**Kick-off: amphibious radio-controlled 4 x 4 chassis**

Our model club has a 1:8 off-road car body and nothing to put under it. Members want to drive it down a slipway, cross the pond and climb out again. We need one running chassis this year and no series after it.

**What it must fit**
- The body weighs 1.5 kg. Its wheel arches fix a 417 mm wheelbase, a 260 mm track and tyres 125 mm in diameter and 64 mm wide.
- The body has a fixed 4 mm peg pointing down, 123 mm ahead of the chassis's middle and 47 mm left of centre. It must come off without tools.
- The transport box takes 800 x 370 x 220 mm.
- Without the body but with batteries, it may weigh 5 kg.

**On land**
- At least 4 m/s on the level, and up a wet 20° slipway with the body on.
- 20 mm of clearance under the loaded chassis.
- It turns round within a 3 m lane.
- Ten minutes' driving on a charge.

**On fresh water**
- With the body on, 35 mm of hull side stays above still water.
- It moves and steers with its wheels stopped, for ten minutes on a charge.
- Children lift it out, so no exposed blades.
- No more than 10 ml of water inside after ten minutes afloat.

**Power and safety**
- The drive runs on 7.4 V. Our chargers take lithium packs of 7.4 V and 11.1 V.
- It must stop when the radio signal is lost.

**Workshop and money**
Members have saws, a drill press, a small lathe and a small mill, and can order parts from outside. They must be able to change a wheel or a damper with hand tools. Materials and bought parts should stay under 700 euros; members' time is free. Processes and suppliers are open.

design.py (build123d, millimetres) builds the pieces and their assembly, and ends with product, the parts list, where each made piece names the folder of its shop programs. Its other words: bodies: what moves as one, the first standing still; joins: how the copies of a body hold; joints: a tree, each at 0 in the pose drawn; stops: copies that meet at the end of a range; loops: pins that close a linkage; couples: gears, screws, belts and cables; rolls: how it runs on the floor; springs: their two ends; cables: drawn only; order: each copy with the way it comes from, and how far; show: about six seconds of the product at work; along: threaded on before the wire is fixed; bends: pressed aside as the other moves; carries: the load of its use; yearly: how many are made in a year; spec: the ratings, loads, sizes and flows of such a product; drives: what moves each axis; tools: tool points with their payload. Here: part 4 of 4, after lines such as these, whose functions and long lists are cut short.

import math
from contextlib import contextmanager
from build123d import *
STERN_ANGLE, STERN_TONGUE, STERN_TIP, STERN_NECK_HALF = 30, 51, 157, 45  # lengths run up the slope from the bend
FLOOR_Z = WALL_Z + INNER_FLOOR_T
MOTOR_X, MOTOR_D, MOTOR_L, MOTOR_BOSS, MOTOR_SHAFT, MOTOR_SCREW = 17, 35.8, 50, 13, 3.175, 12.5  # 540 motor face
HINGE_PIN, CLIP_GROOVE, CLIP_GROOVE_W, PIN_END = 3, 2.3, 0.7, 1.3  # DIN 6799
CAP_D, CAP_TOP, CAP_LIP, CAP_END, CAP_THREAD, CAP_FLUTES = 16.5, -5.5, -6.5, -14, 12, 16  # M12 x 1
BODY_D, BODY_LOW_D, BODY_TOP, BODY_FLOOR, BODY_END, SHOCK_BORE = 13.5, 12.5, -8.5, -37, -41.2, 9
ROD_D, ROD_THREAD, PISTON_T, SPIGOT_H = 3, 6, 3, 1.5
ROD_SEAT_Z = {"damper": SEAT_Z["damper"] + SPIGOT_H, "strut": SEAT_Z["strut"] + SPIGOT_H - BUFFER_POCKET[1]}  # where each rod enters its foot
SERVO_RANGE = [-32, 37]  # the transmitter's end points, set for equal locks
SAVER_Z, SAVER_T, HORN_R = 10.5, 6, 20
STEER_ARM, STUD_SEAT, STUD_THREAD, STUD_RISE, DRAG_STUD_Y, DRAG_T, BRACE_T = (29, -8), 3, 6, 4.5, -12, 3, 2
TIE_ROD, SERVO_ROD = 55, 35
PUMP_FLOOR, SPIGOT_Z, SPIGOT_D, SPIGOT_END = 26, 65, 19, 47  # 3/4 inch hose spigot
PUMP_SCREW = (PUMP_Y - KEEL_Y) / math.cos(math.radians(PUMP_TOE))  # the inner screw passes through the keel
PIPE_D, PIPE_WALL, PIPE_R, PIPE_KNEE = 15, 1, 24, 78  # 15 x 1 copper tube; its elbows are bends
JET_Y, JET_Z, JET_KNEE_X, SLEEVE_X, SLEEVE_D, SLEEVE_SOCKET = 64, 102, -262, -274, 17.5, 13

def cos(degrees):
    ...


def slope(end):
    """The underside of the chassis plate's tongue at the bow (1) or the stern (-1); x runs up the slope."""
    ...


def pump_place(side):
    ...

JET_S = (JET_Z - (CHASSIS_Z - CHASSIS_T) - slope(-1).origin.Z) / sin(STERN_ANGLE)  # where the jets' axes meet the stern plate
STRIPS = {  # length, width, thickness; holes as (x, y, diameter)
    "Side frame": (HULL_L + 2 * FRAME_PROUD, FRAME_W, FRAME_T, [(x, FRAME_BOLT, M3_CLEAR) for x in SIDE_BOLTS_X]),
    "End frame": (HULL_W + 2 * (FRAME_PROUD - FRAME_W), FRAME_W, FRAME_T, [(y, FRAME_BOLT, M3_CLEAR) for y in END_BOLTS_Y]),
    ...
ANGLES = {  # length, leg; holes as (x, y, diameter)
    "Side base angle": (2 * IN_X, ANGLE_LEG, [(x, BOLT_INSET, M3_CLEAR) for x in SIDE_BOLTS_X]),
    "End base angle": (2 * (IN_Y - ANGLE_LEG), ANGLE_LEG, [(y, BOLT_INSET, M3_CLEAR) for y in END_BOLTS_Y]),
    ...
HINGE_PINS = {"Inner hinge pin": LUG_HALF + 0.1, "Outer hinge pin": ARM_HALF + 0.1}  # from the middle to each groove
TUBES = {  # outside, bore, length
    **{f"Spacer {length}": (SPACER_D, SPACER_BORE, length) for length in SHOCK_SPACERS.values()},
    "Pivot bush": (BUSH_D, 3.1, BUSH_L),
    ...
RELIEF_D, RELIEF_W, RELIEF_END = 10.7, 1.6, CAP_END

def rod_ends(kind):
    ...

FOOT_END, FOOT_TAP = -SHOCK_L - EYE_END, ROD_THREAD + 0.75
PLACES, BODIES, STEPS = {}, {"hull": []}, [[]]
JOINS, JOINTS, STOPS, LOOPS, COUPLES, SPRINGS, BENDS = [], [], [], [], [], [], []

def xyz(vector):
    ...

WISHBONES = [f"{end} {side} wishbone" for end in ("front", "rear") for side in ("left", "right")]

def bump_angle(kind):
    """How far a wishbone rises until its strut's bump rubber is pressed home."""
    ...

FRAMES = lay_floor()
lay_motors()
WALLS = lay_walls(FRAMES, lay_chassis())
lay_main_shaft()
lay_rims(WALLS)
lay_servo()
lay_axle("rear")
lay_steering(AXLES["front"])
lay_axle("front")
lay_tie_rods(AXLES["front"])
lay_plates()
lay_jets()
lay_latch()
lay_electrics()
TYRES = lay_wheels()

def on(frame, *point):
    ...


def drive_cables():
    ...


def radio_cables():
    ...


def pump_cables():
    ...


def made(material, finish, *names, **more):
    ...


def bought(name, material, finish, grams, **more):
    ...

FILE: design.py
def thread(male, d, pitch, start, end):
    return {"male": male, "d": d, "pitch": pitch, "from": list(start), "to": list(end)}


def rod_threads(kind):
    return [thread(True, ROD_D, 0.5, (0, 0, z), (0, 0, z + run)) for z, run in zip(rod_ends(kind), (-PISTON_T, ROD_THREAD))]


def foot_threads(kind):
    return [thread(False, ROD_D, 0.5, (0, 0, ROD_SEAT_Z[kind]), (0, 0, ROD_SEAT_Z[kind] - FOOT_TAP))]


def strut(colour, finish):
    return {**made("PA12", finish, f"{colour} strut cap", folder="strut_cap"),
            **made("PA12", finish, f"{colour} strut body", folder="strut_body"),
            **made("stainless steel 304", finish.replace("plastic", "paint"), f"{colour} strut spring", folder="strut_spring"),
            **made("acetal (POM)", finish, f"{colour} strut foot", folder="strut_foot", threads=foot_threads("strut"))}


def scene(seconds, shaft, steering=0, lifted=None, lift=18, pumps=0):
    move = {"main shaft": -shaft, "steering": steering, **{arm: lift * (arm == lifted) for arm in WISHBONES}, "left pump": pumps, "right pump": pumps}
    return {"move": move, "seconds": seconds, "steady": True}


def jet_flow(side):
    mouth = slope(-1).origin.X - JET_S * cos(STERN_ANGLE)
    return {"of": "water", "bar": 0.3, "in": xyz(on(pump_place(side), 0, 0, PUMP_FLOOR + 1)), "out": xyz((mouth + PIPE_D, side * JET_Y, JET_Z))}


MOTOR_NAME = "small brushed DC motor 540, 7.2 V, 16000 rpm"
PUMP_NAME = "submersible bilge pump 500 GPH with sealed DC motor, 12 V 2.2 A, 30 L/min"
SERVO_NAME = "waterproof quarter-scale hobby servo, 6 V, 13 kg cm"
ESC_NAME = "brushed speed controller for two motors, 7.4 V 60 A, with heat sink, current limit 55 A, thermal and low-voltage cut-off, and 6 V 3 A BEC"
TERMINAL_NAME = "five-way lever terminal 32 A"
BLUE, WHITE, BLACK, YELLOW = "#1f3fa8 anodised aluminium", "white plastic", "black plastic", "#f0c818 plastic"

ALUMINIUM, STAINLESS = "aluminium 6061-T6", "stainless steel 303"

PIECES = {
    **made("aluminium 5052-H32", "aluminium", "Chassis plate", "Floor plate", "Bow plate", "Stern plate", "Seal plate", "Controller strap"),
    **made("PVC", WHITE, *STRIPS, *(name for name in ANGLES if "keel" not in name), "Front wall", "Rear wall", "Servo frame", "Bearing holder", "Latch guide", "Reducer"),
    **made("phenolic laminate", "#2e2320 plastic", "Inner floor"),
    **made("rubber EPDM", "black rubber", "Servo seal", "Membrane"),
    **made(ALUMINIUM, "aluminium", "Left keel", "Right keel", "Rear tower", "Front tower", "Motor carrier", "Shaft collar", "Wheel hexagon", "Steering post", *(name for name in TUBES if "Spacer" in name)),
    **made(ALUMINIUM, BLUE, "Cardan cup", "Spring collar"),
    **made(ALUMINIUM, BLUE, "Damper cap", threads=[thread(False, CAP_THREAD, 1, (0, 0, CAP_END), (0, 0, BODY_TOP))]),
    **made(ALUMINIUM, "aluminium", "Damper body", threads=[thread(True, CAP_THREAD, 1, (0, 0, BODY_TOP), (0, 0, RELIEF_END + RELIEF_W))]),
    **made("brass C360", "brass", "Motor pinion", "Barrel", "Cardan barrel", "Pivot bush", "Eye bush", "Bearing shim", "Latch rod"),
    **made("brass C360", "brass", "Piston", threads=[thread(False, ROD_D, 0.5, (0, 0, 0), (0, 0, PISTON_T))]),
    **made(STAINLESS, "stainless steel", "Main shaft", "Stub axle", *HINGE_PINS),
    **made("stainless steel 420", "stainless steel", "Half shaft", "Outdrive", "Pinion cup"),
    **made("stainless steel 420", "brass", "Cardan shaft"),  # hardened steel under the brass plating
    **made(STAINLESS, "stainless steel", "Damper rod", threads=rod_threads("damper")),
    **made(STAINLESS, "stainless steel", "Strut rod", threads=rod_threads("strut")),
    **made("acetal (POM)", WHITE, "Spur gear", "Differential cage", "Rod guide"),
    **made("acetal (POM)", BLACK, "Damper eye"),
    **made("acetal (POM)", BLACK, "Damper foot", threads=foot_threads("damper")),
    **made("PA12", BLACK, "Axle case", "Axle cover", "Wishbone", "Mirrored wishbone", "Upper link", "Rear upright", "Hub carrier", "Knuckle", "Rim",
           "Bellcrank", "Drag link", "Battery tray"),
    **made("PA12", "#8a8d92 plastic", "Steering brace"),
    **made("PA12", WHITE, "Jet outlet", "Board clip"),
    **made("PETG", YELLOW, "Gear cover"),
    **made("copper", "copper", "Jet pipe", "Jet pipe tail"),
    **made("stainless steel 304", "black paint", "Damper spring"),
    **strut("Yellow", YELLOW),
    **strut("White", "#e8e2d4 plastic"),
    **made("FR4", "#14233f plastic", "Converter board"),
    "Motor": bought(MOTOR_NAME, "steel", "zinc steel", 158, threads=[thread(False, 3, 0.5, (0, s * MOTOR_SCREW, 0), (0, s * MOTOR_SCREW, -3.6)) for s in (1, -1)]),
    "Motor shaft": bought(MOTOR_NAME, "steel", "steel", 1),
    # The bevel gears are the 1:10 monster truck kit's own, sold as its spare parts; cage, case and outdrives are made to fit them
    "Bevel pinion": bought("1:10 monster truck spare: bevel pinion with 5 mm shaft and flat, module 1, 11 teeth, hardened", "steel", "steel", 6),
    "Crown wheel": bought("1:10 monster truck spare: differential crown wheel with 8 mm journal and four screw holes, module 1, 33 teeth, hardened", "steel", "steel", 20),
    "Side gear": bought("1:10 monster truck spare: differential side gear with 4 mm square bore, module 0.8, 14 teeth, hardened", "steel", "steel", 1.2),
    "Spider gear": bought("1:10 monster truck spare: differential spider gear, module 0.8, 10 teeth, hardened", "steel", "steel", 0.7),
    "Tyre": bought("monster truck tyre 125 x 64 for a 72 mm bead", "rubber", "black rubber", 115),
    "Servo": bought(SERVO_NAME, "PA6", BLACK, 105),
    "Servo output": bought(SERVO_NAME, "steel", "steel", 2, threads=[thread(False, 3, 0.5, (0, 0, SAVER_Z + 4), (0, 0, SAVER_Z - 3))]),
    "Servo saver": bought("splined servo saver with 20 mm horn", "PA6", BLACK, 4),
    "Ball stud": bought("ball link M3 with 5 mm ball", "steel", "steel", 1, threads=[thread(True, 3, -0.5, (0, 0, -STUD_RISE), (0, 0, -STUD_RISE - STUD_THREAD))]),
    "Ball socket": bought("ball link M3 with 5 mm ball", "PA6", BLACK, 0.4, threads=[thread(False, 3, 0.5, (14, 0, 0), (6.5, 0, 0))]),
    "Pump strainer": bought(PUMP_NAME, "ABS", "#1f5fc4 plastic", 22, threads=[thread(False, 3, 0.5, (0, s * PUMP_SCREW, 0), (0, s * PUMP_SCREW, 7.5)) for s in (1, -1)]),
    "Pump body": bought(PUMP_NAME, "ABS", WHITE, 140),
    "Pump cap": bought(PUMP_NAME, "ABS", "#d5301f plastic", 60),
    "Pump impeller": bought(PUMP_NAME, "PA6", WHITE, 4),
    "Cable tie": bought("cable tie 3.6 x 200", "PA6", WHITE, 1, flexible=True),
    "Lead tie": bought("cable tie 2.5 x 100", "PA6", WHITE, 0.1),
    "Pipe coupling": bought("copper solder coupling 15 mm, EN 1254-1", "copper", "copper", 6.7),
    "Hose": bought("ribbed hose, 18 mm bore", "TPE", "#f2e040 plastic", 9),
    "Speed controller": bought(ESC_NAME, "ABS", "#5a3f86 plastic", 45),
    "Heat sink": bought(ESC_NAME, "aluminium", "aluminium", 20),
    "Terminal bar": bought(TERMINAL_NAME, "copper", "copper", 2),
    "Terminal": bought(TERMINAL_NAME, "PA6", "#b4b4ac plastic", 4),
    "Terminal levers": bought(TERMINAL_NAME, "PA6", "#f07f1a plastic", 1),
    "Switch": bought("slide switch for the speed controller, 6 V 3 A", "ABS", WHITE, 3),
    "Receiver": bought("four-channel radio receiver 6 V with failsafe", "ABS", "#4a4a4c plastic", 10),
    "Lamp plug": bought("two-pole JST RCY plug 3 A", "PA6", "red plastic", 0.5),
    "Drive pack": bought("lithium battery pack 7.4 V 3300 mAh 30 C with protection board and thermistor", "PVC", "#303a5a plastic", 170),
    "Pump pack": bought("lithium battery pack 11.1 V 1300 mAh with protection board and thermistor", "PVC", "#303a5a plastic", 110),
    "Battery strap": bought("hook-and-loop strap 20 x 200", "fabric", "black fabric", 3, flexible=True),
    "Battery plug": bought("XT60 plug and socket, 60 A", "PA6", YELLOW, 7),
    "Drive fuse": bought("blade fuse holder with fuse 40 A", "PA6", BLACK, 6),
    "Pump fuse": bought("blade fuse holder with fuse 7.5 A", "PA6", BLACK, 6),
    "Pump switch": bought("twin radio-controlled electronic switch 12 V 2 x 5 A", "ABS", BLACK, 10),
    # All bearings are stainless, with rubber seals on both sides (2RS)
    **{f"{ring} ring {size}": {"bought": f"BEARING {size}", "material": "stainless steel 440C, hardened", "finish": "stainless steel"} for ring in ("Inner", "Outer") for size in (625, 685, 688)},
    **{name: {"bought": f"{standard} {name.split()[-1]}", "finish": "stainless steel"} for name in PLACES for start, standard in (
        ("Screw", "ISO7380"), ("Set screw", "ISO4026"), ("Tapping screw", "TAPPING"), ("Nut", "ISO4032"), ("Locknut", "ISO10511"), ("Pin ", "ISO2338")) if name.startswith(start)},
    "Tie rod": {"bought": f"ROD M3x{TIE_ROD}"},
    "Servo rod": {"bought": f"ROD M3x{SERVO_ROD}"},
    "Insert M3": {"bought": "INSERT M3x4"},
    "E-clip": {"bought": f"DIN6799 {CLIP_GROOVE}"},
    "Cross pin": bought("hardened dowel pin 2 m6 x 10, stainless C1, ISO 8734", "hardened stainless steel, 50 HRC", "stainless steel", 0.25),
    "Spur pin": bought("hardened dowel pin 2 m6 x 16, steel, ISO 8734", "hardened steel, 58 HRC", "steel", 0.4),
    "Pinion shim": bought("shim ring 5 x 7 x 0.2, stainless", "stainless steel", "stainless steel", 0.03),
    "Crown shim": bought("shim ring 8 x 10 x 0.2, stainless", "stainless steel", "stainless steel", 0.04),
    "Sealing washer": {"bought": "NYLON M3"},
    "Rod seal": {"bought": "ORING 3x1.5"},
    "Lid seal": {"bought": "ORING 9x1"},
    "Pin ring": bought("O-ring 19 x 1, NBR", "rubber NBR", "black rubber", 0.1),
    "Stem seal": {"bought": "ORING 5x1"},
    "Latch ring": {"bought": "ORING 2.5x1"},
    "Bump rubber": bought("bump rubber 7 x 6 for a 3 mm shock rod, 70 Shore A", "rubber NBR", "black rubber", 0.3),
}

product = {
    "name": "Amphibious radio-controlled 4 x 4 chassis with two pump jets",
    "yearly": 1,
    "pieces": PIECES,
    "bodies": BODIES,
    # "glue" is solvent cement on PVC, sealant on the floor's plate and bolts, epoxy on pipes and prints, and foam tape under the electrics
    # Set screws, pistons and screws in metal threads get thread locker; the ball sockets grip their rods as a nylon locknut does
    # After pressing, the rod guides are staked in; the cross pins, the motor pinions and the motor carrier's bearing get retaining compound
    # Axle cases, differentials, shaft joints and the rooms behind the membranes are packed with waterproof grease; the cases' halves meet on soft sealant
    "joins": JOINS,
    "joints": JOINTS,
    "stops": STOPS,
    "loops": LOOPS,
    "couples": COUPLES,
    "springs": SPRINGS,
    "bends": BENDS,
    "rolls": {"along": [1, 0, 0], "wheels": TYRES[:2], "driven_by": "rear left wheel"},
    "drives": [
        {"joint": "main shaft", "by": ["Motor-1", "Motor shaft-1"], "rated": 0.38, "peak": 1.4, "speed": 14300},  # the two motors together, at 16 A and 55 A
        {"joint": "steering", "by": ["Servo-1", "Servo output-1"], "rated": 0.5, "peak": 1.27, "speed": 300},
        *[{"joint": f"{side} pump", "by": [f"Pump body-{k}", f"Pump impeller-{k}"], "rated": 0.025, "peak": 0.08, "speed": 27000} for k, side in ((1, "left"), (2, "right"))],
    ],
    # 7.4 V, 16 A running, 24 A up a 20 degree bank, and 55 A at the controller's limit: drive pack, XT60 plug, 40 A fuse, speed controller, on 14 AWG silicone leads;
    #   from there two white and two blue leads to the front terminals, and a red and a black lead to each motor, so that no way carries over 28 A.
    # 6 V, 3 A: the controller's BEC, through its switch and three-core lead to the receiver; from there to the servo, both channels of the pump switch and the converter.
    # 3.3 V, 1 A: converter board, red plug for the body's lamps.
    # 11.1 V, 4.4 A: pump pack, XT60 plug, 7.5 A fuse, twin pump switch, rear terminals, a brown and a black lead to each pump.
    # Stop: the controller's switch, the drive pack's plug, or the receiver's failsafe when the signal is lost. The controller brakes the motors.
    "cables": [*drive_cables(), *radio_cables(), *pump_cables()],
    "order": STEPS[0],
    "show": [
        scene(0.6, 360, lifted="front left wishbone"),
        scene(0.6, 720, lifted="rear left wishbone"),
        scene(0.5, 1020),
        scene(0.8, 1500, SERVO_RANGE[1], "front left wishbone", bump_angle("front")),
        scene(1.4, 2340, SERVO_RANGE[0], "front right wishbone", bump_angle("front")),
        scene(0.7, 2760),
        scene(1.4, 2760, pumps=1800),
    ],
    "tools": [{"on": "Inner floor-1", "at": [0, 0, FLOOR_Z], "payload_kg": 1.5}],
    "carries": [{"on": ["Side rim-1", "Side rim-2"], "newtons": 15}],
    "spec": {"grams": 4000, "size": [719, 328, 182], "volts": 7.4, "flows": [jet_flow(side) for side in (1, -1)]},
}
